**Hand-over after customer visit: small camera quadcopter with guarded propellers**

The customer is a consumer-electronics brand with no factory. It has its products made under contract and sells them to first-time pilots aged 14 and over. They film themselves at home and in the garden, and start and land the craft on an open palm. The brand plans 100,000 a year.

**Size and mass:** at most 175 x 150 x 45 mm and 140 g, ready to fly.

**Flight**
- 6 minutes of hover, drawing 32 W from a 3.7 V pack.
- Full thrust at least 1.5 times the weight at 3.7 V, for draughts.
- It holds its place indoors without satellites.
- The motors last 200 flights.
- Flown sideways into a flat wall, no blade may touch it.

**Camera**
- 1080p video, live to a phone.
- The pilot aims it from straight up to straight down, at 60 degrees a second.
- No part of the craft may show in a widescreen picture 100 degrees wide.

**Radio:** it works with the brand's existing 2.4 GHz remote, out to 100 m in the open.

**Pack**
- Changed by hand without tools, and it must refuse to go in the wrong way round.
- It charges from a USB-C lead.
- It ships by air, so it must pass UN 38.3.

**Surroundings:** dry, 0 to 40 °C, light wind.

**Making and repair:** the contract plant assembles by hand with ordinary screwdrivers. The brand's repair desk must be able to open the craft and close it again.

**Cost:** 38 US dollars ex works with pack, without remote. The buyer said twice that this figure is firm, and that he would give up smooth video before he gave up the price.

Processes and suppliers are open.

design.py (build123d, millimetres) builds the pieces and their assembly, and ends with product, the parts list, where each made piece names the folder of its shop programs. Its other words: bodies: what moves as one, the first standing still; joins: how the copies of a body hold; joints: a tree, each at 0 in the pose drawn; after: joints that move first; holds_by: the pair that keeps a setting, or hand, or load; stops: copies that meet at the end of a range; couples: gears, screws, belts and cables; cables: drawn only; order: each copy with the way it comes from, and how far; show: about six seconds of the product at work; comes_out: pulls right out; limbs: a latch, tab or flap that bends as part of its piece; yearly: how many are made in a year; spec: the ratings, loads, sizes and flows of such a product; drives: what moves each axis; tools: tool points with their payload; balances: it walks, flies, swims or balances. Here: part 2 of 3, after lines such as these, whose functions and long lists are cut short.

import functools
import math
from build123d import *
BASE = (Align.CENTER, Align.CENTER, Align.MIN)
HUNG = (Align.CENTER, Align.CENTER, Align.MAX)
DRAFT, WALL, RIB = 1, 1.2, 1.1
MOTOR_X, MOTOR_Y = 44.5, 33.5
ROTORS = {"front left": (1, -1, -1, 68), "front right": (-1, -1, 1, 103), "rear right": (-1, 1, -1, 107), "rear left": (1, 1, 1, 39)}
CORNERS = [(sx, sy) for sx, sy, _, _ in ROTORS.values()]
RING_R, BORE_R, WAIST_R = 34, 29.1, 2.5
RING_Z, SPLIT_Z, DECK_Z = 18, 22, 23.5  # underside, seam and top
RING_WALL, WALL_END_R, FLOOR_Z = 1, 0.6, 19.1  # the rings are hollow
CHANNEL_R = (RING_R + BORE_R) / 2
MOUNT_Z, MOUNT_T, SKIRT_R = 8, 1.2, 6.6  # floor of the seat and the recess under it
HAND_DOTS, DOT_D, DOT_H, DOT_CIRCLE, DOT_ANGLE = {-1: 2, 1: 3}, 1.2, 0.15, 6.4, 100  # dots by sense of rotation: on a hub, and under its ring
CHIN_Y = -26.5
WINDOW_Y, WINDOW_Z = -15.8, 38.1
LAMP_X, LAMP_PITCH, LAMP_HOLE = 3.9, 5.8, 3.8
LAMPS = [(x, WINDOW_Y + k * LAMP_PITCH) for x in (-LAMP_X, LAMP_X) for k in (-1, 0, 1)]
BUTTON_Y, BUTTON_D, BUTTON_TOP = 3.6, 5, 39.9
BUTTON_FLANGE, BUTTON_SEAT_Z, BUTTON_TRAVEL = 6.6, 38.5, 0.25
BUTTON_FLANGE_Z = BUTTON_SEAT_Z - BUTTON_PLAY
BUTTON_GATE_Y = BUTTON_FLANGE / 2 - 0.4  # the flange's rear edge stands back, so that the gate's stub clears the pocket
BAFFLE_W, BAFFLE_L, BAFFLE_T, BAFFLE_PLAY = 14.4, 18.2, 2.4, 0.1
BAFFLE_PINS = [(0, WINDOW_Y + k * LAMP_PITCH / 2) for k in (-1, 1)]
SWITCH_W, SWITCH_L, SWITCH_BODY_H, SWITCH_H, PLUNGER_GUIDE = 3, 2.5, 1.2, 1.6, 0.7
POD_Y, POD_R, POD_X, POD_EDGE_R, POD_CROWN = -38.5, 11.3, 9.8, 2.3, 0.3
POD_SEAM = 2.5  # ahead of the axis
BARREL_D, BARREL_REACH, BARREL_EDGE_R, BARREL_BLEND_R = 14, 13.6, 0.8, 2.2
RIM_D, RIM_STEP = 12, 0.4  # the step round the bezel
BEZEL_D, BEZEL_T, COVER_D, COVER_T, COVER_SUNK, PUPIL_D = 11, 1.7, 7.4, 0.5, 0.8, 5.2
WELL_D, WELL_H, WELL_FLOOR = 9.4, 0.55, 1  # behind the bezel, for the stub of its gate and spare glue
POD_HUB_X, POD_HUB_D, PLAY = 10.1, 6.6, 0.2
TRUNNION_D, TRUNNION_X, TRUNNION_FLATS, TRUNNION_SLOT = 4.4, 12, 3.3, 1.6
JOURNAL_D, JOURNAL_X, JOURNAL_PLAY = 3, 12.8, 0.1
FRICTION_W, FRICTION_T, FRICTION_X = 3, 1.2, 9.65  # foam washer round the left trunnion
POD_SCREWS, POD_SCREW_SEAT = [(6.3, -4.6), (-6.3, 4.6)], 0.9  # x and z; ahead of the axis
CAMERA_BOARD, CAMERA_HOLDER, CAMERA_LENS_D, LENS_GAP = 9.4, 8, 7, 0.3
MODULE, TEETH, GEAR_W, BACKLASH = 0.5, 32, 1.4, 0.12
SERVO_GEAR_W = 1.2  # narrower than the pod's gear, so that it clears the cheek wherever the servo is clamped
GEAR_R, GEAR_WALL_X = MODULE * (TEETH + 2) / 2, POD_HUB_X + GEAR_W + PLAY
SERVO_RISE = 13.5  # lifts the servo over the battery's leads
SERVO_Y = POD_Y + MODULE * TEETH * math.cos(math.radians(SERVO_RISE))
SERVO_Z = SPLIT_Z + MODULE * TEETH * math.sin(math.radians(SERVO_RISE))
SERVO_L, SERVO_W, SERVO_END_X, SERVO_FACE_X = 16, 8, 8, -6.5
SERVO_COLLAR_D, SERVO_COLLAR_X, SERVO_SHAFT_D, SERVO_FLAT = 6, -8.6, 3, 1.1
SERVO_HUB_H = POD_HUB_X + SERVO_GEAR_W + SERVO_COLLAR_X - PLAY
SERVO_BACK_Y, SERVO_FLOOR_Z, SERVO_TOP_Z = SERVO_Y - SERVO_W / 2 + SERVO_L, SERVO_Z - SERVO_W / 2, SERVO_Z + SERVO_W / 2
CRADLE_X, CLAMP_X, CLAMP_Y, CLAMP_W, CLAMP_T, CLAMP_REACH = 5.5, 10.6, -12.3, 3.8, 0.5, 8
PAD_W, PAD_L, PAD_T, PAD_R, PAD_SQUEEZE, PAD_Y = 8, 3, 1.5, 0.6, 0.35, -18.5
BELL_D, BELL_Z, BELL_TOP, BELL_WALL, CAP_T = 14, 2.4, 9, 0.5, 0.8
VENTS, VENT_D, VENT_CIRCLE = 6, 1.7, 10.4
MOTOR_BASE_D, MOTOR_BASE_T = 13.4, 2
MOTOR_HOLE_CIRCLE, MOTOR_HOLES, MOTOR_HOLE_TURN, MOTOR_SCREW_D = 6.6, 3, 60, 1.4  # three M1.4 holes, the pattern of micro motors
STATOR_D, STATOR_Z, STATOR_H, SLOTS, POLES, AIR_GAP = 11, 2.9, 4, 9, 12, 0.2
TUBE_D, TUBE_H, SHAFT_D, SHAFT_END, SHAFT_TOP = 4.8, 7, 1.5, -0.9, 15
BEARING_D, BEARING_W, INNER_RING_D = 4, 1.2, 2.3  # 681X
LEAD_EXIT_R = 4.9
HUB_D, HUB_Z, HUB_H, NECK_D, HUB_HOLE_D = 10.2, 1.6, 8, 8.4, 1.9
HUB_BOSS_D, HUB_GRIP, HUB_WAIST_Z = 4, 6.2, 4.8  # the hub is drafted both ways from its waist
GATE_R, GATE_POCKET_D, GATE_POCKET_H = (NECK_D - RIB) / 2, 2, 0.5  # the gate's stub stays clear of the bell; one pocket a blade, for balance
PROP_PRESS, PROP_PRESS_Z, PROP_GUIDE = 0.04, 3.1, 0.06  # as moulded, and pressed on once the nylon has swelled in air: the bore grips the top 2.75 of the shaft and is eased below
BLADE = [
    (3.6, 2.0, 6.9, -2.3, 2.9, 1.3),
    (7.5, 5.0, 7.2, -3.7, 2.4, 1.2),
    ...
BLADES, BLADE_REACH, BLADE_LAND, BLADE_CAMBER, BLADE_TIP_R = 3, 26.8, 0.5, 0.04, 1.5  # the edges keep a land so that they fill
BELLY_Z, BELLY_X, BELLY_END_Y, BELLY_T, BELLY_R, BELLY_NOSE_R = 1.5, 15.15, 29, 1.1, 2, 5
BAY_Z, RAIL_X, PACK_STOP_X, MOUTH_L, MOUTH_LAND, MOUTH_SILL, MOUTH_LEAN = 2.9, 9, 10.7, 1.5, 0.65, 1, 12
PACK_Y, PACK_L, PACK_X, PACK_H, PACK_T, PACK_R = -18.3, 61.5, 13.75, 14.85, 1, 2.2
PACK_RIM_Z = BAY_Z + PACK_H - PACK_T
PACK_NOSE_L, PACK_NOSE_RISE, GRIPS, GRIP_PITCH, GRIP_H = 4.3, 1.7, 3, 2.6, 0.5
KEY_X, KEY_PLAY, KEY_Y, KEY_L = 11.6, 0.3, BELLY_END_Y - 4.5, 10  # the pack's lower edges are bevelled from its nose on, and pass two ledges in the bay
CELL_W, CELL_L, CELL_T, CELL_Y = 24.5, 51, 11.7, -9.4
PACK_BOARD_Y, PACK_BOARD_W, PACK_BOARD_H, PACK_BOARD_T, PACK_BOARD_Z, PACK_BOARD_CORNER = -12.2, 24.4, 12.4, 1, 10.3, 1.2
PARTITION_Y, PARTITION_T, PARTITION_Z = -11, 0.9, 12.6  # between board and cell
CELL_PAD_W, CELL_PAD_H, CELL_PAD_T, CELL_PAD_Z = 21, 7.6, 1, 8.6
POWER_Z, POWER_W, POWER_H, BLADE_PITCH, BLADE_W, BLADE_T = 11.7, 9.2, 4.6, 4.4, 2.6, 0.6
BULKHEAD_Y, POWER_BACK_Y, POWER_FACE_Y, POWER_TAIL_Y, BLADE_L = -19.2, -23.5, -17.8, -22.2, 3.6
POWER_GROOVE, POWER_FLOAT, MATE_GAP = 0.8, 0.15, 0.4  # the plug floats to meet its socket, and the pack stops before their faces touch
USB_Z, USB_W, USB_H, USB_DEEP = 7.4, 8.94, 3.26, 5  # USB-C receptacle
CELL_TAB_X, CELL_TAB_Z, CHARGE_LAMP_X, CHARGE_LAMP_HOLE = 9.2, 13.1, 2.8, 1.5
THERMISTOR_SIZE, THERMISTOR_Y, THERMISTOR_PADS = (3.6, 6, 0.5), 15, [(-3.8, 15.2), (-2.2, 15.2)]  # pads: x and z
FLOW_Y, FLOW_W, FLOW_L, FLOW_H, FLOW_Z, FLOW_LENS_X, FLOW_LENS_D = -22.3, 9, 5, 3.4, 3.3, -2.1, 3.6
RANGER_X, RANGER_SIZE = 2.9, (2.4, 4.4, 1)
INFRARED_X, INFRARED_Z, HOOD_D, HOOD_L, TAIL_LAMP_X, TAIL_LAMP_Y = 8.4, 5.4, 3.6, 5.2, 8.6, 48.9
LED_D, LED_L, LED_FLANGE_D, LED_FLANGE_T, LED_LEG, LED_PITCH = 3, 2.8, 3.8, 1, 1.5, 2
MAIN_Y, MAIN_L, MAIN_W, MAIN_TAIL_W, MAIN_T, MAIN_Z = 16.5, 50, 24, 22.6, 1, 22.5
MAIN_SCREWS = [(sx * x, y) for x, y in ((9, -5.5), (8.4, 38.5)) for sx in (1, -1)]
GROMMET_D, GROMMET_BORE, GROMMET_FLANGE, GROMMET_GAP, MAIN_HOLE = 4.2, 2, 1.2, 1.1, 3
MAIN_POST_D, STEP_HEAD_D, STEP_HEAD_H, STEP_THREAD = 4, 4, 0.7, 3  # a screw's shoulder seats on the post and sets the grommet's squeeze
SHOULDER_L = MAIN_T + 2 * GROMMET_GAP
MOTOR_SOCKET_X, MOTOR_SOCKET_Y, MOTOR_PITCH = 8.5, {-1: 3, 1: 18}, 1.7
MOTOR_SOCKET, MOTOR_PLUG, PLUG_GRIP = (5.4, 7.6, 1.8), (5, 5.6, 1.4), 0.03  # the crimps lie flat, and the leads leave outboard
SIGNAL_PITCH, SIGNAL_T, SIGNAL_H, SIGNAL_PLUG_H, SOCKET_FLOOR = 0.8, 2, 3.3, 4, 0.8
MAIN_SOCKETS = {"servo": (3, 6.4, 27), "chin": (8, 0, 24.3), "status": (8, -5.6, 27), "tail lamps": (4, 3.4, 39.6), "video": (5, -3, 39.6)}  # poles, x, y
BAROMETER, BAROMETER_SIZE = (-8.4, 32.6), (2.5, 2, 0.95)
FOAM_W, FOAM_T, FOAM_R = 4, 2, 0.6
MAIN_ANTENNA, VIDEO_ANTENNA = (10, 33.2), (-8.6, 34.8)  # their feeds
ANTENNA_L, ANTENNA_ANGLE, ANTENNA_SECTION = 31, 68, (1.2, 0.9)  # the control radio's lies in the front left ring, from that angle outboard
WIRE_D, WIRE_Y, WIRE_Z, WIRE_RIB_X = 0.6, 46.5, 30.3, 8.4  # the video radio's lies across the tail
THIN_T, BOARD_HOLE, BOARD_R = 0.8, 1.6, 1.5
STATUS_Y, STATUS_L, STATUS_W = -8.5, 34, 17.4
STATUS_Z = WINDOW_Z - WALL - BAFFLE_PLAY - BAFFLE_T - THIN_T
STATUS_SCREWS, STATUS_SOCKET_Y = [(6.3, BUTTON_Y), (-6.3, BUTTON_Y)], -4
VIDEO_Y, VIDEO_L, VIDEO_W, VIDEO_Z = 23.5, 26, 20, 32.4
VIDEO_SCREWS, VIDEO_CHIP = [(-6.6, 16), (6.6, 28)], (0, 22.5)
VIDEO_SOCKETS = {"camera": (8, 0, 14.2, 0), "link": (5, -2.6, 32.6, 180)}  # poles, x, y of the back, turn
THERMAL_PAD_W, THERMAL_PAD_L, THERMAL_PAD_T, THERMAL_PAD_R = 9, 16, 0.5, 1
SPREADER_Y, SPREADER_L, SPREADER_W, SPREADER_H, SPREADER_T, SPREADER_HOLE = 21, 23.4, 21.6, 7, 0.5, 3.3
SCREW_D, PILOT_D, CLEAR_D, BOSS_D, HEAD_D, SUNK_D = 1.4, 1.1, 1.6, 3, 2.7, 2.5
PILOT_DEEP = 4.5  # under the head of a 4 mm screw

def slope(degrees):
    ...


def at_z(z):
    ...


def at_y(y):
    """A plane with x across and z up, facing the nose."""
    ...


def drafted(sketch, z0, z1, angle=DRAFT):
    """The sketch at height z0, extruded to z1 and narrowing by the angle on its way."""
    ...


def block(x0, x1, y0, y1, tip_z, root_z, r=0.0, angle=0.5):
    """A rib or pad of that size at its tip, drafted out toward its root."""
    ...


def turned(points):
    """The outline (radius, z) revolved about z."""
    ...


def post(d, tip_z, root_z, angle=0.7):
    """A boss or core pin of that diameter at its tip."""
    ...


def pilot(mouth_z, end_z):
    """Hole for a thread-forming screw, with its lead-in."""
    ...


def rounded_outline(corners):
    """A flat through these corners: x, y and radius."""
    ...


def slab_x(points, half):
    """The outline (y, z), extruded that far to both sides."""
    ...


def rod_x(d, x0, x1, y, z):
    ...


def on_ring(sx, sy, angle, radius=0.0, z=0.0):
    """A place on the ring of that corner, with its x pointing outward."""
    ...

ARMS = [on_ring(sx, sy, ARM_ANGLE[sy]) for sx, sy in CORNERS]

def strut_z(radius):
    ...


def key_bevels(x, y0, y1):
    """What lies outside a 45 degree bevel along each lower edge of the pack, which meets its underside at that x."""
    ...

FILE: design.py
def make_light_baffle():
    """Keeps each lamp's light to its own icon."""
    with BuildPart() as baffle:
        with BuildSketch():
            RectangleRounded(BAFFLE_W, BAFFLE_L, 2.5)
            with Locations(*[(x, y - WINDOW_Y) for x, y in LAMPS]):
                Circle(LAMP_HOLE / 2, mode=Mode.SUBTRACT)
            for (x, y), d in zip(BAFFLE_PINS, (BOSS_D, BOSS_D / 2)):
                with Locations((x, y - WINDOW_Y)):
                    Circle(d / 2 + 0.1, mode=Mode.SUBTRACT)
        extrude(amount=BAFFLE_T)
    return baffle.part


def make_power_button():
    """Its origin lies on the flange's top."""
    top, stem = BUTTON_TOP - BUTTON_FLANGE_Z, STATUS_Z + THIN_T + SWITCH_H - BUTTON_FLANGE_Z
    with BuildPart() as button:
        add(block(-BUTTON_FLANGE / 2, BUTTON_FLANGE / 2, -BUTTON_FLANGE / 2, BUTTON_GATE_Y, -1, 0, 0.6, 1))
        add(post(BUTTON_D, top, 0, 1))
        fillet(button.faces().sort_by(Axis.Z)[-1].edges(), 0.2)
        add(post(1.6, stem, -0.5, 1))
        add(block(-0.2, 0.2, -1.8, 0.6, top - 0.15, top + 0.1, angle=10), mode=Mode.SUBTRACT)  # the bar that a finger finds it by
    return button.part


def make_switch_body():
    with BuildPart() as body:
        Box(SWITCH_W, SWITCH_L, SWITCH_BODY_H, align=BASE)
        Box(SWITCH_W + 1, 1.4, 0.15, align=BASE)
        with Locations((0, 0, SWITCH_BODY_H)):
            Cylinder(0.8, PLUNGER_GUIDE + BUTTON_TRAVEL, align=HUNG, mode=Mode.SUBTRACT)
    return body.part


def make_switch_plunger():
    with BuildPart() as plunger:
        with Locations((0, 0, SWITCH_H)):
            Cylinder(0.75, SWITCH_H - SWITCH_BODY_H + PLUNGER_GUIDE, align=HUNG)
    return plunger.part


# ---------------------------------------------------------------- camera pod and its drive

def drum_section(inset):
    """Half of the pod's section: crowned round its rim and slightly coned at its sides."""
    r, x = POD_R - inset, POD_X - inset
    with BuildSketch() as half:
        with BuildLine():
            rim = ThreePointArc((x - 0.3, r - POD_CROWN), (0, r), (0.3 - x, r - POD_CROWN))
            Polyline(rim @ 1, (-x, 0), (x, 0), rim @ 0)
        make_face()
        fillet(half.vertices().group_by(Axis.Y)[-1], POD_EDGE_R - inset)
    return half.sketch


def pod_drum(inset=0.0):
    with BuildPart() as drum:
        with BuildSketch(Plane.XZ):
            add(drum_section(inset))
            if not inset:  # the gear's shoulder
                Polygon((-POD_HUB_X, 0), (0, 0), (0, POD_HUB_D / 2), (0.5 - POD_X, POD_HUB_D / 2), (-POD_HUB_X, POD_HUB_D / 2 - 0.9), align=None)
        revolve(axis=Axis.X)
    return drum.part


def forward(shape):
    """What was built along +z, laid along the line of sight."""
    return Plane.XZ * shape


def bezel_well():
    return forward(post(WELL_D, BARREL_REACH - BEZEL_T - WELL_H, BARREL_REACH))


def make_pod_front():
    face = BARREL_REACH
    with BuildPart() as outside:
        add(pod_drum())
        add(forward(post(BARREL_D, face, 5, 2)))
        fillet(outside.edges(Select.LAST).filter_by(GeomType.BSPLINE), BARREL_BLEND_R)
        fillet(outside.faces().sort_by(Axis.Y)[0].edges(), BARREL_EDGE_R)
        add(forward(post(RIM_D, face - RIM_STEP, face + 1, 5)), mode=Mode.SUBTRACT)
        split(bisect_by=at_y(-POD_SEAM), keep=Keep.TOP)
    with BuildPart() as room:
        add([pod_drum(WALL), forward(post(BEZEL_D + 0.4, face - BEZEL_T - WELL_H - WELL_FLOOR, 5, 3))])
        for angle in range(0, 360, 90):  # ribs that centre the camera and bear its board
            add(forward(Rot(0, 0, angle) * block(CAMERA_HOLDER / 2 + 0.1, POD_R + 1, -RIB / 2, RIB / 2, POD_SEAM + THIN_T, face)), mode=Mode.SUBTRACT)
        for x, z in POD_SCREWS:
            add(forward(block(x - math.copysign(BOSS_D / 2, x), math.copysign(POD_R, x), z - BOSS_D / 2, z + BOSS_D / 2, 1, face, 1.4)), mode=Mode.SUBTRACT)
    with BuildPart() as front:
        add(outside.part)
        add([room.part, forward(post(BEZEL_D + 0.1, face - BEZEL_T, face + 1)), forward(post(CAMERA_LENS_D + 0.3, face, 5))], mode=Mode.SUBTRACT)
        add(bezel_well(), mode=Mode.SUBTRACT)
        for x, z in POD_SCREWS:
            add(forward(Pos(x, z) * post(BOSS_D - 0.3, POD_SEAM - 0.5, POD_SEAM + 0.2, 3)))
            add(forward(Pos(x, z) * pilot(POD_SEAM - 0.5, POD_SCREW_SEAT + PILOT_DEEP)), mode=Mode.SUBTRACT)
    return front.part


def pod_rear_room(wall):
    with BuildPart() as room:
        revolve(Plane.XZ * drum_section(wall), Axis((0, 0, 0), (-1, 0, 0)), 180)
        with BuildSketch(Plane.XZ):
            add(drum_section(wall))
            mirror(about=Plane.XZ)
        extrude(amount=POD_SEAM + 1, dir=(0, -1, 0))
    return room.part


def trunnion_slot():
    """The camera's lead is laid in here."""
    return forward(block(POD_X - 3, TRUNNION_X + 1, -TRUNNION_SLOT / 2, TRUNNION_SLOT / 2, -0.7, POD_SEAM + 1, angle=1))


def make_pod_rear():
    with BuildPart() as room:
        add(pod_rear_room(WALL + 0.05))
        for x, z in POD_SCREWS:  # screw wells, whose ends also hold the camera's board
            add(forward(block(x - math.copysign(2.35, x), math.copysign(POD_R + 2, x), z - 2.35, z + 2.35, POD_SEAM + 2, -POD_R - 1, 2.3)), mode=Mode.SUBTRACT)
    with BuildPart() as rear:
        add(pod_drum())
        add(rod_x(TRUNNION_D, 0, TRUNNION_X, 0, 0))
        with BuildSketch(Plane.YZ.offset(-POD_HUB_X - GEAR_W)):
            Circle(TRUNNION_D / 2)
            Rectangle(TRUNNION_FLATS, TRUNNION_D, mode=Mode.INTERSECT)
        extrude(amount=3)
        add(rod_x(JOURNAL_D, 0, -JOURNAL_X, 0, 0))
        chamfer([rear.faces().sort_by(Axis.X)[k].edge() for k in (0, -1)], 0.2)
        split(bisect_by=at_y(-POD_SEAM), keep=Keep.BOTTOM)
        add(room.part, mode=Mode.SUBTRACT)
        add(trunnion_slot(), mode=Mode.SUBTRACT)
        for x, z in POD_SCREWS:
            well = turned([(0, -POD_R), (HEAD_D / 2 + 0.2, -POD_R), (HEAD_D / 2 + 0.08, POD_SCREW_SEAT), (CLEAR_D / 2, POD_SCREW_SEAT), (CLEAR_D / 2, POD_SEAM - 0.5),
                           (BOSS_D / 2 - 0.1, POD_SEAM - 0.5), (BOSS_D / 2, POD_SEAM + 0.5), (0, POD_SEAM + 0.5)])
            add(forward(Pos(x, z) * well), mode=Mode.SUBTRACT)
    return rear.part


def friction_outline():
    """Corners of the friction washer, which is open toward the lead's slot: x, y and radius."""
    inner, outer, end = TRUNNION_D / 2 + 0.1, TRUNNION_D / 2 + 0.1 + FRICTION_W, 0.1 - POD_SEAM
    side = [(end, inner, 0.6), (inner, inner, inner - 0.05)], [(outer, outer, outer - 0.05), (end, outer, 0.6)]
    flipped = lambda corners: [(x, -y, r) for x, y, r in corners[::-1]]
    return side[0] + flipped(side[0]) + flipped(side[1]) + side[1]


def make_friction_washer():
    """Squeezed by a third between the pod and the left cheek. Its 1 N takes up the end float, and its drag of about 2 N mm keeps the pod from rattling in the mesh."""
    with BuildPart() as washer:
        extrude(rounded_outline(friction_outline()), amount=FRICTION_T, dir=(0, 0, 1))
    return washer.part


def make_lens_bezel():
    r, seat = BEZEL_D / 2, BEZEL_T - COVER_SUNK
    with BuildPart() as bezel:
        add(turned([(PUPIL_D / 2, 0), (r - 0.2, 0), (r, 0.2), (r, BEZEL_T - 0.1), (r - 0.5, BEZEL_T - 0.1), (COVER_D / 2 + 0.1, seat + COVER_T), (COVER_D / 2 + 0.05, seat), (PUPIL_D / 2 + 0.2, seat)]))
    return bezel.part


def make_lens_cover():
    with BuildPart() as cover:
        Cylinder(COVER_D / 2, COVER_T, align=BASE)
    return cover.part


def make_camera():
    """Sensor board, holder and lens barrel, looking along +z."""
    tip = BARREL_REACH - BEZEL_T - POD_SEAM - LENS_GAP
    with BuildPart() as camera:
        Box(CAMERA_BOARD, CAMERA_BOARD, THIN_T, align=BASE)
        Box(CAMERA_HOLDER, CAMERA_HOLDER, 4.5, align=BASE)
        Cylinder(CAMERA_LENS_D / 2, tip, align=BASE)
        with Locations((0, 0, tip)):
            Cylinder(PUPIL_D / 2 - 0.3, 0.4, align=HUNG, mode=Mode.SUBTRACT)
    return camera.part


def make_camera_lens():
    with BuildPart() as lens:
        with BuildSketch(Plane.XZ):
            with BuildLine():
                dome = RadiusArc((0, 1.1), (PUPIL_D / 2 - 0.3, 0.4), 4.2)
                Polyline(dome @ 1, (PUPIL_D / 2 - 0.3, 0), (0, 0), dome @ 0)
            make_face()
        revolve(axis=Axis.Z)
    return lens.part


def gear_outline():
    """Involute teeth, 20 degree pressure angle, one of them on +x."""
    pitch_r = MODULE * TEETH / 2
    base_r, root_r = pitch_r * math.cos(math.radians(20)), pitch_r - 1.25 * MODULE
    involute = lambda r: math.tan(a := math.acos(min(base_r / r, 1))) - a
    half = lambda r: (math.pi * MODULE - BACKLASH) / 4 / pitch_r + involute(pitch_r) - involute(r)
    spot = lambda r, a: (r * math.cos(a), r * math.sin(a))
    radii = (root_r, pitch_r - 0.1, GEAR_R)
    with BuildSketch() as outline:
        with BuildLine():
            for k in range(TEETH):
                a, step = k * math.tau / TEETH, math.tau / TEETH
                up, down = (ThreePointArc(*[spot(r, a + s * half(r)) for r in radii]) for s in (-1, 1))
                Line(up @ 1, down @ 1)
                Line(down @ 0, spot(root_r, a + step - half(root_r)))
        make_face()
    return outline.sketch


def make_pod_gear():
    """Drives the pod by the flats, and is shut in between the pod and the cheek."""
    with BuildPart() as gear:
        extrude(gear_outline(), amount=GEAR_W, dir=(0, 0, 1))
        with BuildSketch():
            Circle(TRUNNION_D / 2 - 0.02)
            Rectangle(TRUNNION_FLATS - 0.04, TRUNNION_D, mode=Mode.INTERSECT)
        extrude(amount=GEAR_W, mode=Mode.SUBTRACT)
    return gear.part


def servo_shaft_section(play=0.0):
    with BuildSketch() as section:
        Circle(SERVO_SHAFT_D / 2 + play)
        Rectangle(2 * (SERVO_FLAT + play), 4, mode=Mode.INTERSECT)
    return section.sketch


def make_servo_gear():
    with BuildPart() as gear:
        extrude(gear_outline(), amount=SERVO_GEAR_W, dir=(0, 0, 1))
        add(post(SERVO_SHAFT_D + 2 * RIB, SERVO_HUB_H, SERVO_GEAR_W - 0.1))
        extrude(servo_shaft_section(0.01), amount=SERVO_HUB_H, mode=Mode.SUBTRACT)
    return gear.part


def make_servo_case():
    """2 g micro servo without ears, its output along -x through the origin."""
    with BuildPart() as case:
        with BuildSketch(Plane.YZ.offset(SERVO_FACE_X)):
            with Locations(((SERVO_L - SERVO_W) / 2, 0)):
                RectangleRounded(SERVO_L, SERVO_W, 0.6)
        extrude(amount=SERVO_END_X - SERVO_FACE_X)
        add(rod_x(SERVO_COLLAR_D, SERVO_COLLAR_X, 0, 0, 0))
        add(rod_x(SERVO_SHAFT_D + 0.6, SERVO_COLLAR_X, SERVO_COLLAR_X + 3, 0, 0), mode=Mode.SUBTRACT)
    return case.part


def make_servo_output():
    """Along +z from its outer end."""
    with BuildPart() as output:
        extrude(servo_shaft_section(), amount=SERVO_HUB_H)
        with Locations((0, 0, SERVO_HUB_H)):
            Cylinder(SERVO_SHAFT_D / 2 + 0.27, 3 + PLAY - 0.03, align=BASE)
        Cylinder(MOTOR_SCREW_D / 2, 4, align=BASE, mode=Mode.SUBTRACT)
    return output.part


def clamp_outline():
    """Corners of the servo clamp: x, y and radius."""
    x, y, tongue = CLAMP_X + CLAMP_W / 2, CLAMP_W / 2, CRADLE_X - 1
    side = [(x, y, y - 0.1), (x, -y, y - 0.1), (tongue, -y, 1), (tongue, -CLAMP_REACH, 1.5)]
    return side + [(-px, py, r) for px, py, r in side[::-1]]


def make_servo_clamp():
    with BuildPart() as clamp:
        with BuildSketch():
            add(rounded_outline(clamp_outline()[::-1]))
            with Locations((CLAMP_X, 0), (-CLAMP_X, 0)):
                Circle(CLEAR_D / 2, mode=Mode.SUBTRACT)
        extrude(amount=CLAMP_T)
    return clamp.part


def make_servo_pad():
    """Solid rubber, 50 Shore A. It springs the tip of the clamp's tongue, whose 5 N keep the servo down in its cradle against the lift of the mesh."""
    with BuildPart() as pad:
        with BuildSketch():
            RectangleRounded(PAD_W, PAD_L, PAD_R)
        extrude(amount=PAD_T)
    return pad.part


# ---------------------------------------------------------------- motors and propellers

def ring(outer_d, inner_d, z0, z1):
    return turned([(inner_d / 2, z0), (outer_d / 2, z0), (outer_d / 2, z1), (inner_d / 2, z1)])


def make_motor_base():
    with BuildPart() as base:
        Cylinder(MOTOR_BASE_D / 2, MOTOR_BASE_T, align=BASE)
        Cylinder(TUBE_D / 2, TUBE_H, align=BASE)
        Cylinder(BEARING_D / 2 - 0.4, TUBE_H, align=BASE, mode=Mode.SUBTRACT)
        with Locations((0, 0, 0), (0, 0, TUBE_H - BEARING_W)):
            Cylinder(BEARING_D / 2, BEARING_W, align=BASE, mode=Mode.SUBTRACT)
        with PolarLocations(MOTOR_HOLE_CIRCLE / 2, MOTOR_HOLES, MOTOR_HOLE_TURN):
            Cylinder(MOTOR_SCREW_D / 2, MOTOR_BASE_T, align=BASE, mode=Mode.SUBTRACT)
        with BuildSketch():  # air windows; the leads leave by the one at +x
            with PolarLocations(LEAD_EXIT_R + 0.1, 3):
                RectangleRounded(2, 3.6, 0.6)
        extrude(amount=MOTOR_BASE_T, mode=Mode.SUBTRACT)
    return base.part


def make_stator_core():
    with BuildPart() as core:
        with BuildSketch(at_z(STATOR_Z)):
            Circle(STATOR_D / 2)
            Circle(STATOR_D / 2 - 0.5, mode=Mode.SUBTRACT)
            with PolarLocations(STATOR_D / 2, SLOTS, 180 / SLOTS):
                Rectangle(2, 0.9, mode=Mode.SUBTRACT)
            with PolarLocations((STATOR_D + TUBE_D) / 4, SLOTS):
                Rectangle((STATOR_D - TUBE_D) / 2 - 0.3, 0.9)
            Circle(TUBE_D / 2 + 0.6)
            Circle(TUBE_D / 2, mode=Mode.SUBTRACT)
        extrude(amount=STATOR_H)
    return core.part


def make_stator_winding():
    """Nine coils and the ring of wire that links them."""
    inner, outer = TUBE_D / 2 + 0.65, STATOR_D / 2 - 0.7
    with BuildPart() as coil:
        with BuildSketch(Plane((inner, 0, STATOR_Z + STATOR_H / 2), x_dir=(0, 1, 0), z_dir=(1, 0, 0))):
            RectangleRounded(2.1, STATOR_H + 1.2, 0.8)
            Rectangle(0.9, STATOR_H, mode=Mode.SUBTRACT)
        extrude(amount=outer - inner)
    with BuildPart() as winding:
        with PolarLocations(0, SLOTS):
            add(coil.part)
        add(ring(2 * inner + 0.8, 2 * inner + 0.2, STATOR_Z - 0.5, STATOR_Z - 0.15))
    return winding.part


def make_bearing_outer():
    with BuildPart() as outer:
        add(ring(BEARING_D, INNER_RING_D + 0.06, 0, BEARING_W))
        with Locations((0, 0, 0), (0, 0, BEARING_W - 0.1)):
            Cylinder(BEARING_D / 2 - 0.35, 0.1, align=BASE, mode=Mode.SUBTRACT)  # shields
    return outer.part


def make_bearing_inner():
    with BuildPart() as inner:
        add(ring(INNER_RING_D, SHAFT_D, 0, BEARING_W))
    return inner.part


def make_motor_bell():
    with BuildPart() as bell:
        add(ring(BELL_D, BELL_D - 2 * BELL_WALL, BELL_Z, BELL_TOP))
        fillet(bell.faces().sort_by(Axis.Z)[-1].outer_wire().edges(), 0.4)
    return bell.part


def make_bell_cap():
    r, roof = BELL_D / 2 - BELL_WALL, BELL_TOP - CAP_T
    with BuildPart() as cap:
        add(turned([(r, roof), (r, BELL_TOP), (SHAFT_D / 2, BELL_TOP), (SHAFT_D / 2, TUBE_H), (INNER_RING_D / 2, TUBE_H), (INNER_RING_D, roof)]))
        with Locations((0, 0, BELL_TOP)), PolarLocations(VENT_CIRCLE / 2, VENTS, 30):
            Cylinder(VENT_D / 2, 2 * CAP_T, align=HUNG, mode=Mode.SUBTRACT)
    return cap.part


def make_magnet_ring():
    """Twelve magnets on their bed of adhesive."""
    with BuildPart() as magnets:
        with BuildSketch(at_z(STATOR_Z - 0.2)):
            Circle(BELL_D / 2 - BELL_WALL)
            Circle(STATOR_D / 2 + AIR_GAP, mode=Mode.SUBTRACT)
            with PolarLocations(STATOR_D / 2 + AIR_GAP, POLES):
                Rectangle(1.2, 0.5, mode=Mode.SUBTRACT)
        extrude(amount=STATOR_H + 0.4)
    return magnets.part


def make_motor_shaft():
    with BuildPart() as shaft:
        with Locations((0, 0, SHAFT_END)):
            Cylinder(SHAFT_D / 2, SHAFT_TOP - SHAFT_END, align=BASE)
        chamfer(shaft.edges().filter_by(GeomType.CIRCLE), 0.15)
        add(ring(2, 1.1, -0.3, 0), mode=Mode.SUBTRACT)
    return shaft.part


def make_motor_clip():
    with BuildPart() as clip:
        add(ring(INNER_RING_D + 0.4, 1.1, -0.3, 0))
        with Locations((1.4, 0, 0)):
            Box(2, 0.85, 1, mode=Mode.SUBTRACT)
    return clip.part


def blade_line(radius, lead, lead_z, trail, trail_z, hand):
    """Control points of a section's camber line."""
    nose, tail = Vector(radius, hand * lead, lead_z), Vector(radius, hand * trail, trail_z)
    return nose, nose * 0.6 + tail * 0.4 + Vector(0, 0, 2 * BLADE_CAMBER * (nose - tail).length), tail


def blade_section(row, hand):
    """A cambered section with a blunt land at each edge."""
    nose, crest, tail = blade_line(*row[:5], hand)
    land = Vector(0, 0, BLADE_LAND / 2)
    swell = Vector(0, 0, row[5] * (nose - tail).length / abs(nose.Y - tail.Y)) - land
    curves = [(nose + land, crest + swell, tail + land), (tail + land, tail - land), (tail - land, crest - swell, nose - land), (nose - land, nose + land)]
    return Wire([Edge.make_bezier(*c) for c in curves])

def propeller(hand):
    """hand: 1 turns anticlockwise from above, -1 clockwise."""
    _, lead, _, trail, _, _ = BLADE[-1]
    with BuildPart() as blade:
        add(Solid.make_loft([blade_section(row, hand) for row in BLADE]))
        with BuildSketch() as plan:  # square tip with round corners
            tip = [(BLADE_REACH, hand * (lead - 0.1)), (BLADE_REACH, hand * (trail + 0.1))]
            Polygon(tip[0], (0, hand * 25), (0, hand * -25), tip[1], align=None)
            fillet(plan.vertices().group_by(Axis.X)[-1], BLADE_TIP_R)
        extrude(amount=HUB_H + 1, dir=(0, 0, 1), mode=Mode.INTERSECT)
    with BuildPart() as prop:
        add(turned([(0, 0), (NECK_D / 2 - 0.05, 0), (NECK_D / 2, HUB_Z - 0.4), *[(HUB_D / 2 - abs(z - HUB_WAIST_Z) * slope(DRAFT), z) for z in (HUB_Z + 0.4, HUB_WAIST_Z, HUB_H)], (0, HUB_H)]))
        fillet(prop.faces().sort_by(Axis.Z)[-1].edges(), 0.35)
        with PolarLocations(0, BLADES):
            add(blade.part)
        core_r, bore_r = NECK_D / 2 - RIB, (SHAFT_D - PROP_PRESS) / 2
        add(turned([(HUB_BOSS_D / 2 - 0.1, 0), (core_r, 0), (core_r - 0.1, HUB_H - 1.5), (HUB_BOSS_D / 2, HUB_H - 1.5)]), mode=Mode.SUBTRACT)  # cored from below
        guide_r = (SHAFT_D + PROP_GUIDE) / 2
        add(turned([(0, 0), (guide_r + 0.3, 0), (guide_r, 0.3), (guide_r, PROP_PRESS_Z - 0.3), (bore_r, PROP_PRESS_Z), (bore_r, HUB_GRIP), (HUB_HOLE_D / 2 - 0.03, HUB_GRIP), (HUB_HOLE_D / 2, HUB_H),
                    (0, HUB_H)]), mode=Mode.SUBTRACT)
        with PolarLocations(GATE_R, BLADES, 180):
            add(post(GATE_POCKET_D, GATE_POCKET_H, -0.1, 10), mode=Mode.SUBTRACT)
        with PolarLocations(DOT_CIRCLE / 2, HAND_DOTS[hand], 60):
            add(post(DOT_D, HUB_H - DOT_H, HUB_H + 0.1, 10), mode=Mode.SUBTRACT)
    return prop.part


def make_clockwise_propeller():
    return propeller(-1)


def make_anticlockwise_propeller():
    return propeller(1)


# ---------------------------------------------------------------- battery pack

def pack_plan(inset=0.0):
    with BuildSketch() as plan:
        with Locations((0, PACK_Y + PACK_L / 2)):
            RectangleRounded(2 * (PACK_X - inset), PACK_L - 2 * inset, PACK_R - inset)
    return plan.sketch


def socket_notches():
    sockets = [(USB_W / 2 + 0.2, USB_Z - USB_H / 2 - 0.2), (POWER_W / 2 + 0.3, POWER_Z - POWER_H / 2 - 0.3)]
    return [block(-half, half, PACK_Y - 1, PACK_Y + 2, sill, PACK_RIM_Z + 1) for half, sill in sockets]


def pack_tub(inset=0.0):
    """The tray's outside, or what lies that far inside it: a nose that ramps up, and lower edges bevelled as far as they pass the bay's ledges."""
    floor, ramp_y = BAY_Z + inset, PACK_Y + PACK_NOSE_L
    with BuildPart() as tub:
        add(drafted(pack_plan(inset), PACK_RIM_Z, floor))
        if not inset:
            chamfer(tub.faces().sort_by(Axis.Z)[0].edges(), 0.4)
        add(slab_x([(ramp_y + PACK_NOSE_L, floor - PACK_NOSE_RISE), (PACK_Y - PACK_NOSE_L, floor + 2 * PACK_NOSE_RISE), (PACK_Y - PACK_NOSE_L, floor - PACK_NOSE_RISE)], PACK_X + 1), mode=Mode.SUBTRACT)
        add(key_bevels(KEY_X - 1.3 * inset, PACK_Y - 1, KEY_Y + 1 + inset), mode=Mode.SUBTRACT)
    return tub.part


def make_battery_tray():
    guide_x, front_guide_y = PACK_BOARD_W / 2 - 0.6, PACK_BOARD_Y - PACK_BOARD_T - 0.15
    with BuildPart() as room:
        add(pack_tub(PACK_T))
        add(block(-PACK_X, PACK_X, PARTITION_Y, PARTITION_Y + PARTITION_T, PARTITION_Z, BAY_Z), mode=Mode.SUBTRACT)  # the cell's flat stop, which also keeps the board's heat off it
        for x in (-1, 1):  # guides of the board
            for y0, y1 in ((front_guide_y - RIB, front_guide_y), (PACK_BOARD_Y + 0.15, PARTITION_Y + 0.2)):
                add(block(x * guide_x, x * PACK_X, y0, y1, PARTITION_Z, BAY_Z), mode=Mode.SUBTRACT)
    with BuildPart() as tray:
        add(pack_tub())
        add([room.part, *socket_notches()], mode=Mode.SUBTRACT)
        with Locations((0, PACK_Y + PACK_L - 2 * GRIP_PITCH)), GridLocations(0, GRIP_PITCH, 1, GRIPS):  # ribs by which a thumb draws it out
            add(block(-RAIL_X, RAIL_X, -RIB / 2, RIB / 2, BAY_Z - GRIP_H, BAY_Z + 0.1, angle=10))
    return tray.part


def charge_lamp_hole():
    return Pos(CHARGE_LAMP_X, PACK_BOARD_Y - PACK_BOARD_T - CHARGE_LAMP_HOLE / 2) * post(CHARGE_LAMP_HOLE, PACK_RIM_Z + PACK_T + 0.1, PACK_RIM_Z - 0.1)


def make_battery_lid():
    with BuildPart() as lid:
        add(drafted(pack_plan(), PACK_RIM_Z, PACK_RIM_Z + PACK_T, 2))
        chamfer(lid.faces().sort_by(Axis.Z)[-1].edges(), 0.3)
        add(charge_lamp_hole(), mode=Mode.SUBTRACT)
        with BuildSketch(at_z(PACK_RIM_Z)):  # the tongue that locates it for welding; the energy director melts away and is left out
            add(pack_plan(PACK_T + 0.05))
            add(pack_plan(2 * PACK_T + 0.05), mode=Mode.SUBTRACT)
            with Locations((0, PACK_Y)):
                Rectangle(40, 2 * (CELL_Y - PACK_Y), mode=Mode.SUBTRACT)
        extrude(amount=-0.8)
        add(block(-POWER_W / 2 - 0.2, POWER_W / 2 + 0.2, PACK_Y + 0.1, PACK_Y + 0.1 + RIB, POWER_Z + POWER_H / 2 + 0.3, PACK_RIM_Z + 0.1))
    return lid.part


def make_cell():
    with BuildPart() as cell:
        with BuildSketch(at_y(CELL_Y + CELL_L)):
            RectangleRounded(CELL_W, CELL_T, 2, align=(Align.CENTER, Align.MIN))
        extrude(amount=CELL_L)
        with Locations(*[(s * CELL_TAB_X, PACK_BOARD_Y, CELL_TAB_Z - BAY_Z - PACK_T) for s in (1, -1)]):
            Box(3.6, CELL_Y - PACK_BOARD_Y, 0.3, align=(Align.CENTER, Align.MIN, Align.CENTER))
            Box(3.6, 0.2, 2.6, align=(Align.CENTER, Align.MIN, Align.CENTER))
    return cell.part


def make_cell_pad():
    """Cushions the pouch's end on the partition."""
    with BuildPart() as pad:
        with BuildSketch():
            RectangleRounded(CELL_PAD_W, CELL_PAD_H, PAD_R)
        extrude(amount=CELL_PAD_T)
    return pad.part


def make_thermistor():
    """Taped on the middle of the pouch, away from the charger."""
    with BuildPart() as film:
        Box(*THERMISTOR_SIZE, align=BASE)
    return film.part


def make_battery_socket():
    """Stands on the pack's board."""
    deep = PACK_BOARD_Y - PACK_BOARD_T - POWER_FACE_Y - MATE_GAP
    with BuildPart() as socket:
        Box(POWER_W, POWER_H, deep, align=BASE)
        with Locations(*[(s * BLADE_PITCH / 2, 0, deep) for s in (1, -1)]):
            Box(BLADE_T + 0.04, BLADE_W + 0.2, deep - 0.6, align=HUNG, mode=Mode.SUBTRACT)
        chamfer([edge for mouth in socket.faces().sort_by(Axis.Z)[-1].inner_wires() for edge in mouth.edges()], 0.5)
    return socket.part


def make_usb_socket():
    with BuildPart() as socket:
        with BuildSketch():
            SlotOverall(USB_W, USB_H)
        extrude(amount=USB_DEEP)
        with BuildSketch(at_z(0.6)):
            SlotOverall(USB_W - 0.6, USB_H - 0.7)
            Rectangle(6.7, 0.7, mode=Mode.SUBTRACT)
        extrude(amount=USB_DEEP, mode=Mode.SUBTRACT)
    return socket.part


def power_blade(x):
    with BuildPart() as blade:
        with Locations((x, POWER_TAIL_Y - 0.6, 0)):
            Box(BLADE_T, POWER_FACE_Y + BLADE_L - POWER_TAIL_Y + 0.6, BLADE_W, align=(Align.CENTER, Align.MIN, Align.CENTER))
        chamfer(blade.edges().filter_by(Axis.X).group_by(Axis.Y)[-1], 0.5)
        with Locations((x, POWER_TAIL_Y, 0)):
            Box(BLADE_T, 1.2, POWER_H / 2 + 0.3, align=BASE)  # its lead is crimped on here
    return blade.part


def make_battery_plug():
    with BuildPart() as plug:
        with Locations((0, (POWER_BACK_Y + POWER_FACE_Y) / 2, 0)):
            Box(POWER_W, POWER_FACE_Y - POWER_BACK_Y, POWER_H)
        with Locations(*[(s * POWER_W / 2, BULKHEAD_Y, 0) for s in (1, -1)]):
            Box(2 * POWER_GROOVE, RIB + 2 * POWER_FLOAT, POWER_H, mode=Mode.SUBTRACT)  # grooves for the bulkhead
        with Locations((0, POWER_BACK_Y, 0)):  # a fin between the leads: it is set down by this, and the servo over it keeps it there
            Box(RIB, BULKHEAD_Y - POWER_BACK_Y, SERVO_FLOOR_Z - POWER_FLOAT - POWER_Z, align=(Align.CENTER, Align.MIN, Align.MIN))
        add([power_blade(s * BLADE_PITCH / 2) for s in (1, -1)], mode=Mode.SUBTRACT)
    return plug.part


def make_battery_blade():
    return power_blade(0)


# ---------------------------------------------------------------- boards, plugs, sensors and screws

def board(corners, thickness, holes):
    with BuildPart() as blank:
        with BuildSketch() as outline:
            Polygon(*corners, align=None)
            if holes:
                fillet(outline.vertices(), BOARD_R)
            for (x, y), d in holes:
                with Locations((x, y)):
                    Circle(d / 2, mode=Mode.SUBTRACT)
        extrude(amount=thickness, dir=(0, 0, 1))
    return blank.part


def oblong(width, length, y=0.0, rear_width=None):
    rear = (rear_width or width) / 2
    return [(-width / 2, y - length / 2), (width / 2, y - length / 2), (rear, y + length / 2), (-rear, y + length / 2)]


MAIN_OUTLINE = oblong(MAIN_W, MAIN_L, MAIN_Y, MAIN_TAIL_W)
STATUS_OUTLINE = oblong(STATUS_W, STATUS_L, STATUS_Y)
VIDEO_OUTLINE = oblong(VIDEO_W, VIDEO_L, VIDEO_Y)
PACK_OUTLINE = [(PACK_BOARD_W / 2 - PACK_BOARD_CORNER, -PACK_BOARD_H / 2), (PACK_BOARD_W / 2, PACK_BOARD_CORNER - PACK_BOARD_H / 2), (PACK_BOARD_W / 2, PACK_BOARD_H / 2)]
PACK_OUTLINE += [(-x, y) for x, y in PACK_OUTLINE[::-1]]
STATUS_HOLES = [*STATUS_SCREWS, BAFFLE_PINS[0]]


def make_main_board():
    return board(MAIN_OUTLINE, MAIN_T, [(p, MAIN_HOLE) for p in MAIN_SCREWS])


def make_status_board():
    return board(STATUS_OUTLINE, THIN_T, [(p, BOARD_HOLE) for p in STATUS_HOLES])


def make_video_board():
    return board(VIDEO_OUTLINE, THIN_T, [(p, BOARD_HOLE) for p in VIDEO_SCREWS])


def make_battery_board():
    return board(PACK_OUTLINE, PACK_BOARD_T, [])


def signal_width(poles):
    return (poles - 1) * SIGNAL_PITCH + 3


def signal_plug(poles, grip=PLUG_GRIP):
    with BuildPart() as plug:
        with Locations((0, 0, SOCKET_FLOOR)):
            Box(signal_width(poles) - 1.2 + grip, SIGNAL_T - 0.8 + grip, SIGNAL_H - SOCKET_FLOOR, align=BASE)
        with Locations((0, SIGNAL_T / 2 - 0.4, SIGNAL_H)):
            Box(0.8, 0.6, 1.5, align=HUNG)  # key
        with Locations((0, 0, SIGNAL_H)):
            Box(signal_width(poles) - 0.4, SIGNAL_T - 0.3, SIGNAL_PLUG_H - SIGNAL_H, align=BASE)
    return plug.part


def signal_socket(poles):
    with BuildPart() as socket:
        Box(signal_width(poles), SIGNAL_T, SIGNAL_H, align=BASE)
        add(signal_plug(poles, 0), mode=Mode.SUBTRACT)
        with Locations((0, SIGNAL_T / 2, SIGNAL_H)):
            Box(0.8, 0.6, 1.5, align=HUNG, mode=Mode.SUBTRACT)
    return socket.part


def motor_plug(grip=PLUG_GRIP):
    """Pressed down into its socket, with its leads toward +x."""
    l, w, h = MOTOR_PLUG
    with BuildPart() as plug:
        with BuildSketch(at_z(MOTOR_SOCKET[2])):
            with Locations((MOTOR_SOCKET[0] / 2, 0)):
                Rectangle(l, w + grip, align=(Align.MAX, Align.CENTER))
            with Locations((-1, w / 2)):
                Rectangle(1, 0.8)  # key
        extrude(amount=-h)
    return plug.part


def make_motor_socket():
    with BuildPart() as socket:
        Box(*MOTOR_SOCKET, align=BASE)
        add(motor_plug(0), mode=Mode.SUBTRACT)
    return socket.part


def make_thermal_pad():
    with BuildPart() as pad:
        with BuildSketch():
            RectangleRounded(THERMAL_PAD_W, THERMAL_PAD_L, THERMAL_PAD_R)
        extrude(amount=THERMAL_PAD_T)
    return pad.part


def make_heat_spreader():
    """A saddle over the video board, whose flanges hang in the air that passes through the hull. Its holes fit over the board's bosses."""
    with BuildPart() as saddle:
        with BuildSketch(at_y(SPREADER_L / 2)):
            for inset, mode in ((0, Mode.ADD), (SPREADER_T, Mode.SUBTRACT)):
                with Locations((0, SPREADER_T - inset)):
                    RectangleRounded(SPREADER_W - 2 * inset, 2 * SPREADER_H, 2 * SPREADER_T - inset, align=(Align.CENTER, Align.MAX), mode=mode)
        extrude(amount=SPREADER_L)
        split(bisect_by=at_z(SPREADER_T - SPREADER_H), keep=Keep.TOP)
        with Locations(*[(x, y - SPREADER_Y) for x, y in VIDEO_SCREWS]):
            Cylinder(SPREADER_HOLE / 2, 4 * SPREADER_T, mode=Mode.SUBTRACT)
    return saddle.part


def make_control_antenna():
    """The sleeved end of a thin coax, about the ring's axis from +x on."""
    with BuildPart() as antenna:
        with BuildSketch(Plane.XZ):
            with Locations((CHANNEL_R, 0)):
                RectangleRounded(*ANTENNA_SECTION, 0.3, align=(Align.CENTER, Align.MIN))
        revolve(axis=Axis.Z, revolution_arc=math.degrees(ANTENNA_L / CHANNEL_R))
    return antenna.part


def make_video_antenna():
    x, y = VIDEO_ANTENNA
    with BuildPart() as antenna:
        with BuildLine() as wire:
            FilletPolyline((x, y, VIDEO_Z), (x, y, WIRE_Z), (x, WIRE_Y, WIRE_Z), (WIRE_RIB_X + RIB, WIRE_Y, WIRE_Z), radius=2 * WIRE_D)
        with BuildSketch(Plane((x, y, VIDEO_Z))):
            Circle(WIRE_D / 2)
        sweep(path=wire.line)
    return antenna.part


def make_barometer():
    with BuildPart() as sensor:
        Box(*BAROMETER_SIZE, align=BASE)
        with Locations((0.6, 0, BAROMETER_SIZE[2])):
            Cylinder(0.15, 0.3, align=HUNG, mode=Mode.SUBTRACT)  # its port
    return sensor.part


def make_barometer_foam():
    with BuildPart() as foam:
        with BuildSketch():
            RectangleRounded(FOAM_W, FOAM_W, FOAM_R)
        extrude(amount=FOAM_T)
    return foam.part


def make_board_grommet():
    """Rubber on both faces of the board and in its hole; the board's underside lies on z = 0."""
    with BuildPart() as grommet:
        for z0, z1 in ((-GROMMET_FLANGE, 0), (MAIN_T, MAIN_T + GROMMET_FLANGE)):
            add(ring(GROMMET_D, GROMMET_BORE, z0, z1))
        chamfer(grommet.edges().filter_by(GeomType.CIRCLE).group_by(SortBy.RADIUS)[-1].filter_by(lambda e: not -0.1 < e.arc_center.Z < MAIN_T + 0.1), 0.6)
        add(ring(MAIN_HOLE, GROMMET_BORE, 0, MAIN_T))
    return grommet.part


def make_flow_camera():
    with BuildPart() as camera:
        Box(FLOW_W, FLOW_L, FLOW_H, align=BASE)
        with Locations((FLOW_LENS_X, 0)):
            Cylinder(FLOW_LENS_D / 2, 1.2, align=HUNG)
    return camera.part


def make_height_sensor():
    """The time-of-flight ranger beside the flow camera's lens, with its two windows."""
    with BuildPart() as sensor:
        Box(*RANGER_SIZE, align=HUNG)
        with Locations(*[(0, s * 1.5, -RANGER_SIZE[2]) for s in (1, -1)]):
            Cylinder(0.35, 0.3, mode=Mode.SUBTRACT)
    return sensor.part


def make_led():
    """3 mm low dome; the flange's top lies on z = 0."""
    with BuildPart() as led:
        Cylinder(LED_D / 2, LED_L, align=BASE)
        fillet(led.faces().sort_by(Axis.Z)[-1].edges(), 1.3)
        Cylinder(LED_FLANGE_D / 2, LED_FLANGE_T, align=HUNG)
        with Locations(*[(s * LED_PITCH / 2, 0, -LED_FLANGE_T) for s in (1, -1)]):
            Box(0.45, 0.45, LED_LEG, align=HUNG)
    return led.part


def make_hooded_led():
    """The same dome, deep in a sleeve, black inside, that keeps the pod and its twin out of its sight."""
    with BuildPart() as led:
        add([make_led(), ring(HOOD_D, LED_D, 0, HOOD_L)])
    return led.part


def cross_recess(top, deep):
    with BuildPart() as recess:
        with Locations((0, 0, top)):
            Box(1.5, 0.35, deep, align=HUNG)
            Box(0.35, 1.5, deep, align=HUNG)
    return recess.part


def tapping_shank(length):
    return [(0, -length), (0.15, -length), (SCREW_D / 2, 1.1 - length)]


def pan_screw(length):
    with BuildPart() as screw:
        add(turned([*tapping_shank(length), (SCREW_D / 2, 0), (HEAD_D / 2, 0), (HEAD_D / 2, 0.67), (0.95, 1.16), (0, 1.16)]))
        add(cross_recess(1.16, 0.7), mode=Mode.SUBTRACT)
    return screw.part


def make_board_screw():
    with BuildPart() as screw:
        add(turned([*tapping_shank(SHOULDER_L + STEP_THREAD), (SCREW_D / 2, -SHOULDER_L), (GROMMET_BORE / 2, -SHOULDER_L), (GROMMET_BORE / 2, 0), (STEP_HEAD_D / 2, 0),
                    (STEP_HEAD_D / 2, STEP_HEAD_H - 0.2), (STEP_HEAD_D / 2 - 0.2, STEP_HEAD_H), (0, STEP_HEAD_H)]))
        add(cross_recess(STEP_HEAD_H, 0.6), mode=Mode.SUBTRACT)
    return screw.part


def make_ring_screw():
    with BuildPart() as screw:
        add(turned([*tapping_shank(4), (SCREW_D / 2, (SCREW_D - SUNK_D) / 2), (SUNK_D / 2, 0), (0, 0)]))
        add(cross_recess(0, 0.4), mode=Mode.SUBTRACT)
    return screw.part


def machine_screw(head_d):
    with BuildPart() as screw:
        add(turned([(0, -3), (0.55, -3), (MOTOR_SCREW_D / 2, -2.85), (MOTOR_SCREW_D / 2, 0), (head_d / 2, 0), (head_d / 2, 0.4), (head_d / 2 - 0.2, 0.6), (0, 0.6)]))
        add(cross_recess(0.6, 0.4), mode=Mode.SUBTRACT)
    return screw.part


# ---------------------------------------------------------------- places

def facing(origin, z_dir, x_dir=(1, 0, 0)):
    return Plane(origin, x_dir=x_dir, z_dir=z_dir).location


UP, DOWN, FORE, AFT, LEFT, RIGHT = (0, 0, 1), (0, 0, -1), (0, -1, 0), (0, 1, 0), (1, 0, 0), (-1, 0, 0)
MAIN_TOP, STATUS_TOP = MAIN_Z + MAIN_T, STATUS_Z + THIN_T
STATORS = [arm * Pos(0, 0, MOUNT_Z) for arm in ARMS]
BELLS = [Location((sx * MOTOR_X, sy * MOTOR_Y, MOUNT_Z), angle) for sx, sy, _, angle in ROTORS.values()]
BEARING_SEATS = [Pos(0, 0, 0), Pos(0, 0, TUBE_H - BEARING_W)]
POD = Pos(0, POD_Y, SPLIT_Z)
SERVO_OUTPUT = facing((-POD_HUB_X - SERVO_GEAR_W, SERVO_Y, SERVO_Z), LEFT, AFT) * Rot(0, 0, 2 * SERVO_RISE - 2.5 * 360 / TEETH)  # a gap meets a tooth of the pod's gear
PACK_BOARD = facing((0, PACK_BOARD_Y, PACK_BOARD_Z), FORE)
MOTOR_PORTS = [Location((sx * MOTOR_SOCKET_X, MOTOR_SOCKET_Y[sy], MAIN_TOP), 90 - 90 * sx) for sx, sy in CORNERS]
MAIN_PORTS = {name: Pos(x, y, MAIN_TOP) for name, (_, x, y) in MAIN_SOCKETS.items()}
VIDEO_PORTS = {name: facing((x, y, VIDEO_Z - SIGNAL_T / 2), AFT if turn else FORE, LEFT if turn else RIGHT) for name, (_, x, y, turn) in VIDEO_SOCKETS.items()}
STATUS_PORT = facing((0, STATUS_SOCKET_Y, STATUS_Z - SIGNAL_T / 2), AFT)
FIVE_POLE_PORTS = [MAIN_PORTS["video"], VIDEO_PORTS["link"]]
EIGHT_POLE_PORTS = [MAIN_PORTS["status"], STATUS_PORT, VIDEO_PORTS["camera"], MAIN_PORTS["chin"]]
CELL_TOP = BAY_Z + PACK_T + CELL_T
ANTENNA = on_ring(1, -1, ANTENNA_ANGLE - math.degrees(ANTENNA_L / CHANNEL_R), 0, FLOOR_Z)
INFRARED_Y = CHIN_Y + BELLY_T + 0.25
INFRARED = [facing((s * INFRARED_X, INFRARED_Y, INFRARED_Z), FORE) for s in (1, -1)]
TAIL_LAMPS = [facing((s * TAIL_LAMP_X, TAIL_LAMP_Y, SPLIT_Z), AFT) for s in (1, -1)]


# ---------------------------------------------------------------- leads

LOOM_Y, LOW_LOOP_Z, HIGH_LOOP_Z = 18, 26.7, 29.9  # where the leads along the main board rise to their plugs; the two levels of the service loops


def lead(d, finish, *corners, body="airframe", start=None):
    """A lead through these corners, each bent to a radius of three diameters."""
    points, through = [Vector(c) for c in corners], []
    ways = [(b - a).normalized() for a, b in zip(points, points[1:])]
    through.append((points[0], ways[0]))
    for corner, before, after in zip(points[1:], ways, ways[1:]):
        reach = 3 * d * math.tan(math.radians(before.get_angle(after)) / 2)
        through += [(corner - before * reach, before), (corner + after * reach, after)]
    through.append((points[-1], ways[-1]))
    through = [p for p, q in zip(through, [None, *through]) if q is None or (p[0] - q[0]).length > 0.1]
    owner = lambda p: start if start and p.Y < POD_Y + POD_R and p.X < POD_X else body
    return {"d": d, "finish": finish, "through": [[owner(p), [round(v, 2) for v in p], [round(v, 3) for v in way]] for p, way in through]}


def spot(place, x=0.0, y=0.0, z=0.0):
    return tuple((place * Pos(x, y, z)).position)


def phase_lead(index, k, finish):
    """From the winding, through the seat, up the arm and the ring wall, and over the board's edge into the plug. The motor comes with its plug on, which passes both windows."""
    (sx, sy), port = CORNERS[index], MOTOR_PORTS[index]
    arm, across, edge_x = ARMS[index], k * 0.85 * sx, MOTOR_SOCKET_X + MOTOR_SOCKET[0] / 2
    pin_y, low, high = port.position.Y - k * MOTOR_PITCH, FLOOR_Z + 0.75, MAIN_TOP + MOTOR_SOCKET[2] - MOTOR_PLUG[2] / 2
    under_arm = lambda r: spot(arm, r, across, strut_z(r) + 0.05)
    way = [spot(arm, LEAD_EXIT_R, across, MOUNT_Z + STATOR_Z - 0.6), under_arm(LEAD_EXIT_R), spot(arm, BORE_R - 0.1, across, low)]
    if sy < 0:
        lane_x = sx * (edge_x + 3.2 - 0.85 * k)
        way += [spot(arm, BORE_R + 3.6 + 0.6 * k, across, low), (lane_x, CLAMP_Y, low), (lane_x, pin_y, low), (sx * (edge_x + 2.45), pin_y, high)]
    else:
        way += [spot(arm, BORE_R + 1.5, across, low), (sx * (edge_x + 2.7), pin_y, low), (sx * (edge_x + 2.2), pin_y, high)]
    return lead(0.8, finish, *way, (sx * edge_x, pin_y, high))


def from_chin(x, riser_y, low, high):
    """Aft under the servo, up ahead of the main board and along it."""
    return [(x, riser_y, low), (x, riser_y, high), (x, LOOM_Y, high)]


def down_to(port, pin, z):
    x, y, top = spot(port, pin * SIGNAL_PITCH, 0, SIGNAL_PLUG_H)
    return [(x, y, z), (x, y, top)]


def level_with(port, pin=0.0, ahead=5.0):
    return [spot(port, pin * SIGNAL_PITCH, 0, SIGNAL_PLUG_H + ahead), spot(port, pin * SIGNAL_PITCH, 0, SIGNAL_PLUG_H)]


def service_loops():
    """The three leads to the top shell, folded over the main board: with 140, 100 and 70 mm they are plugged in while the shell stands on its tail or is held 60 mm up."""
    cheek_x, axis_y, side_x = TRUNNION_X + 1.5, POD_Y - 0.05, MAIN_W / 2 + 1
    bight = [(x, POD_Y + y, SPLIT_Z) for x, y in ((-3, -POD_SEAM), (-3, 5.5), (2.5, 5.5))]  # slack for the tilt, inside the pod
    camera = [(side_x, PAD_Y), (side_x, LOOM_Y - 2), (-side_x, LOOM_Y - 2), (-side_x, -6.5), (7, -6.5)]
    status = [(-9, 2.2), (-9, 12), (9, 12), (9, 17), (-9, 17), (-9, 22), (9, 22), (9, MAIN_SOCKETS["status"][2])]
    link = [(9.4, 43), (9.4, 38.6), (1, 38.6), (1, 34.8), (9.4, 34.8), (9.4, 31), (-6.5, 31), (-6.5, MAIN_SOCKETS["video"][2])]
    return [lead(0.8, "black plastic", *bight, (2.5, axis_y, SPLIT_Z), (POD_X - 4, axis_y, SPLIT_Z), (cheek_x, axis_y, SPLIT_Z - 0.3), (cheek_x - 0.5, SERVO_Y - 4, SPLIT_Z - 0.9),
                 *[(x, y, LOW_LOOP_Z) for x, y in camera], (7, 0, LOW_LOOP_Z + 1), *level_with(VIDEO_PORTS["camera"], 0, 4), start="camera pod"),
            lead(0.6, "white plastic", *level_with(STATUS_PORT, 0, 2.2)[::-1], *[(x, y, HIGH_LOOP_Z) for x, y in status], *down_to(MAIN_PORTS["status"], 0, HIGH_LOOP_Z)),
            lead(0.6, "white plastic", *level_with(VIDEO_PORTS["link"], 0, 6.4)[::-1], *[(x, y, HIGH_LOOP_Z) for x, y in link], *down_to(MAIN_PORTS["video"], 0, HIGH_LOOP_Z))]
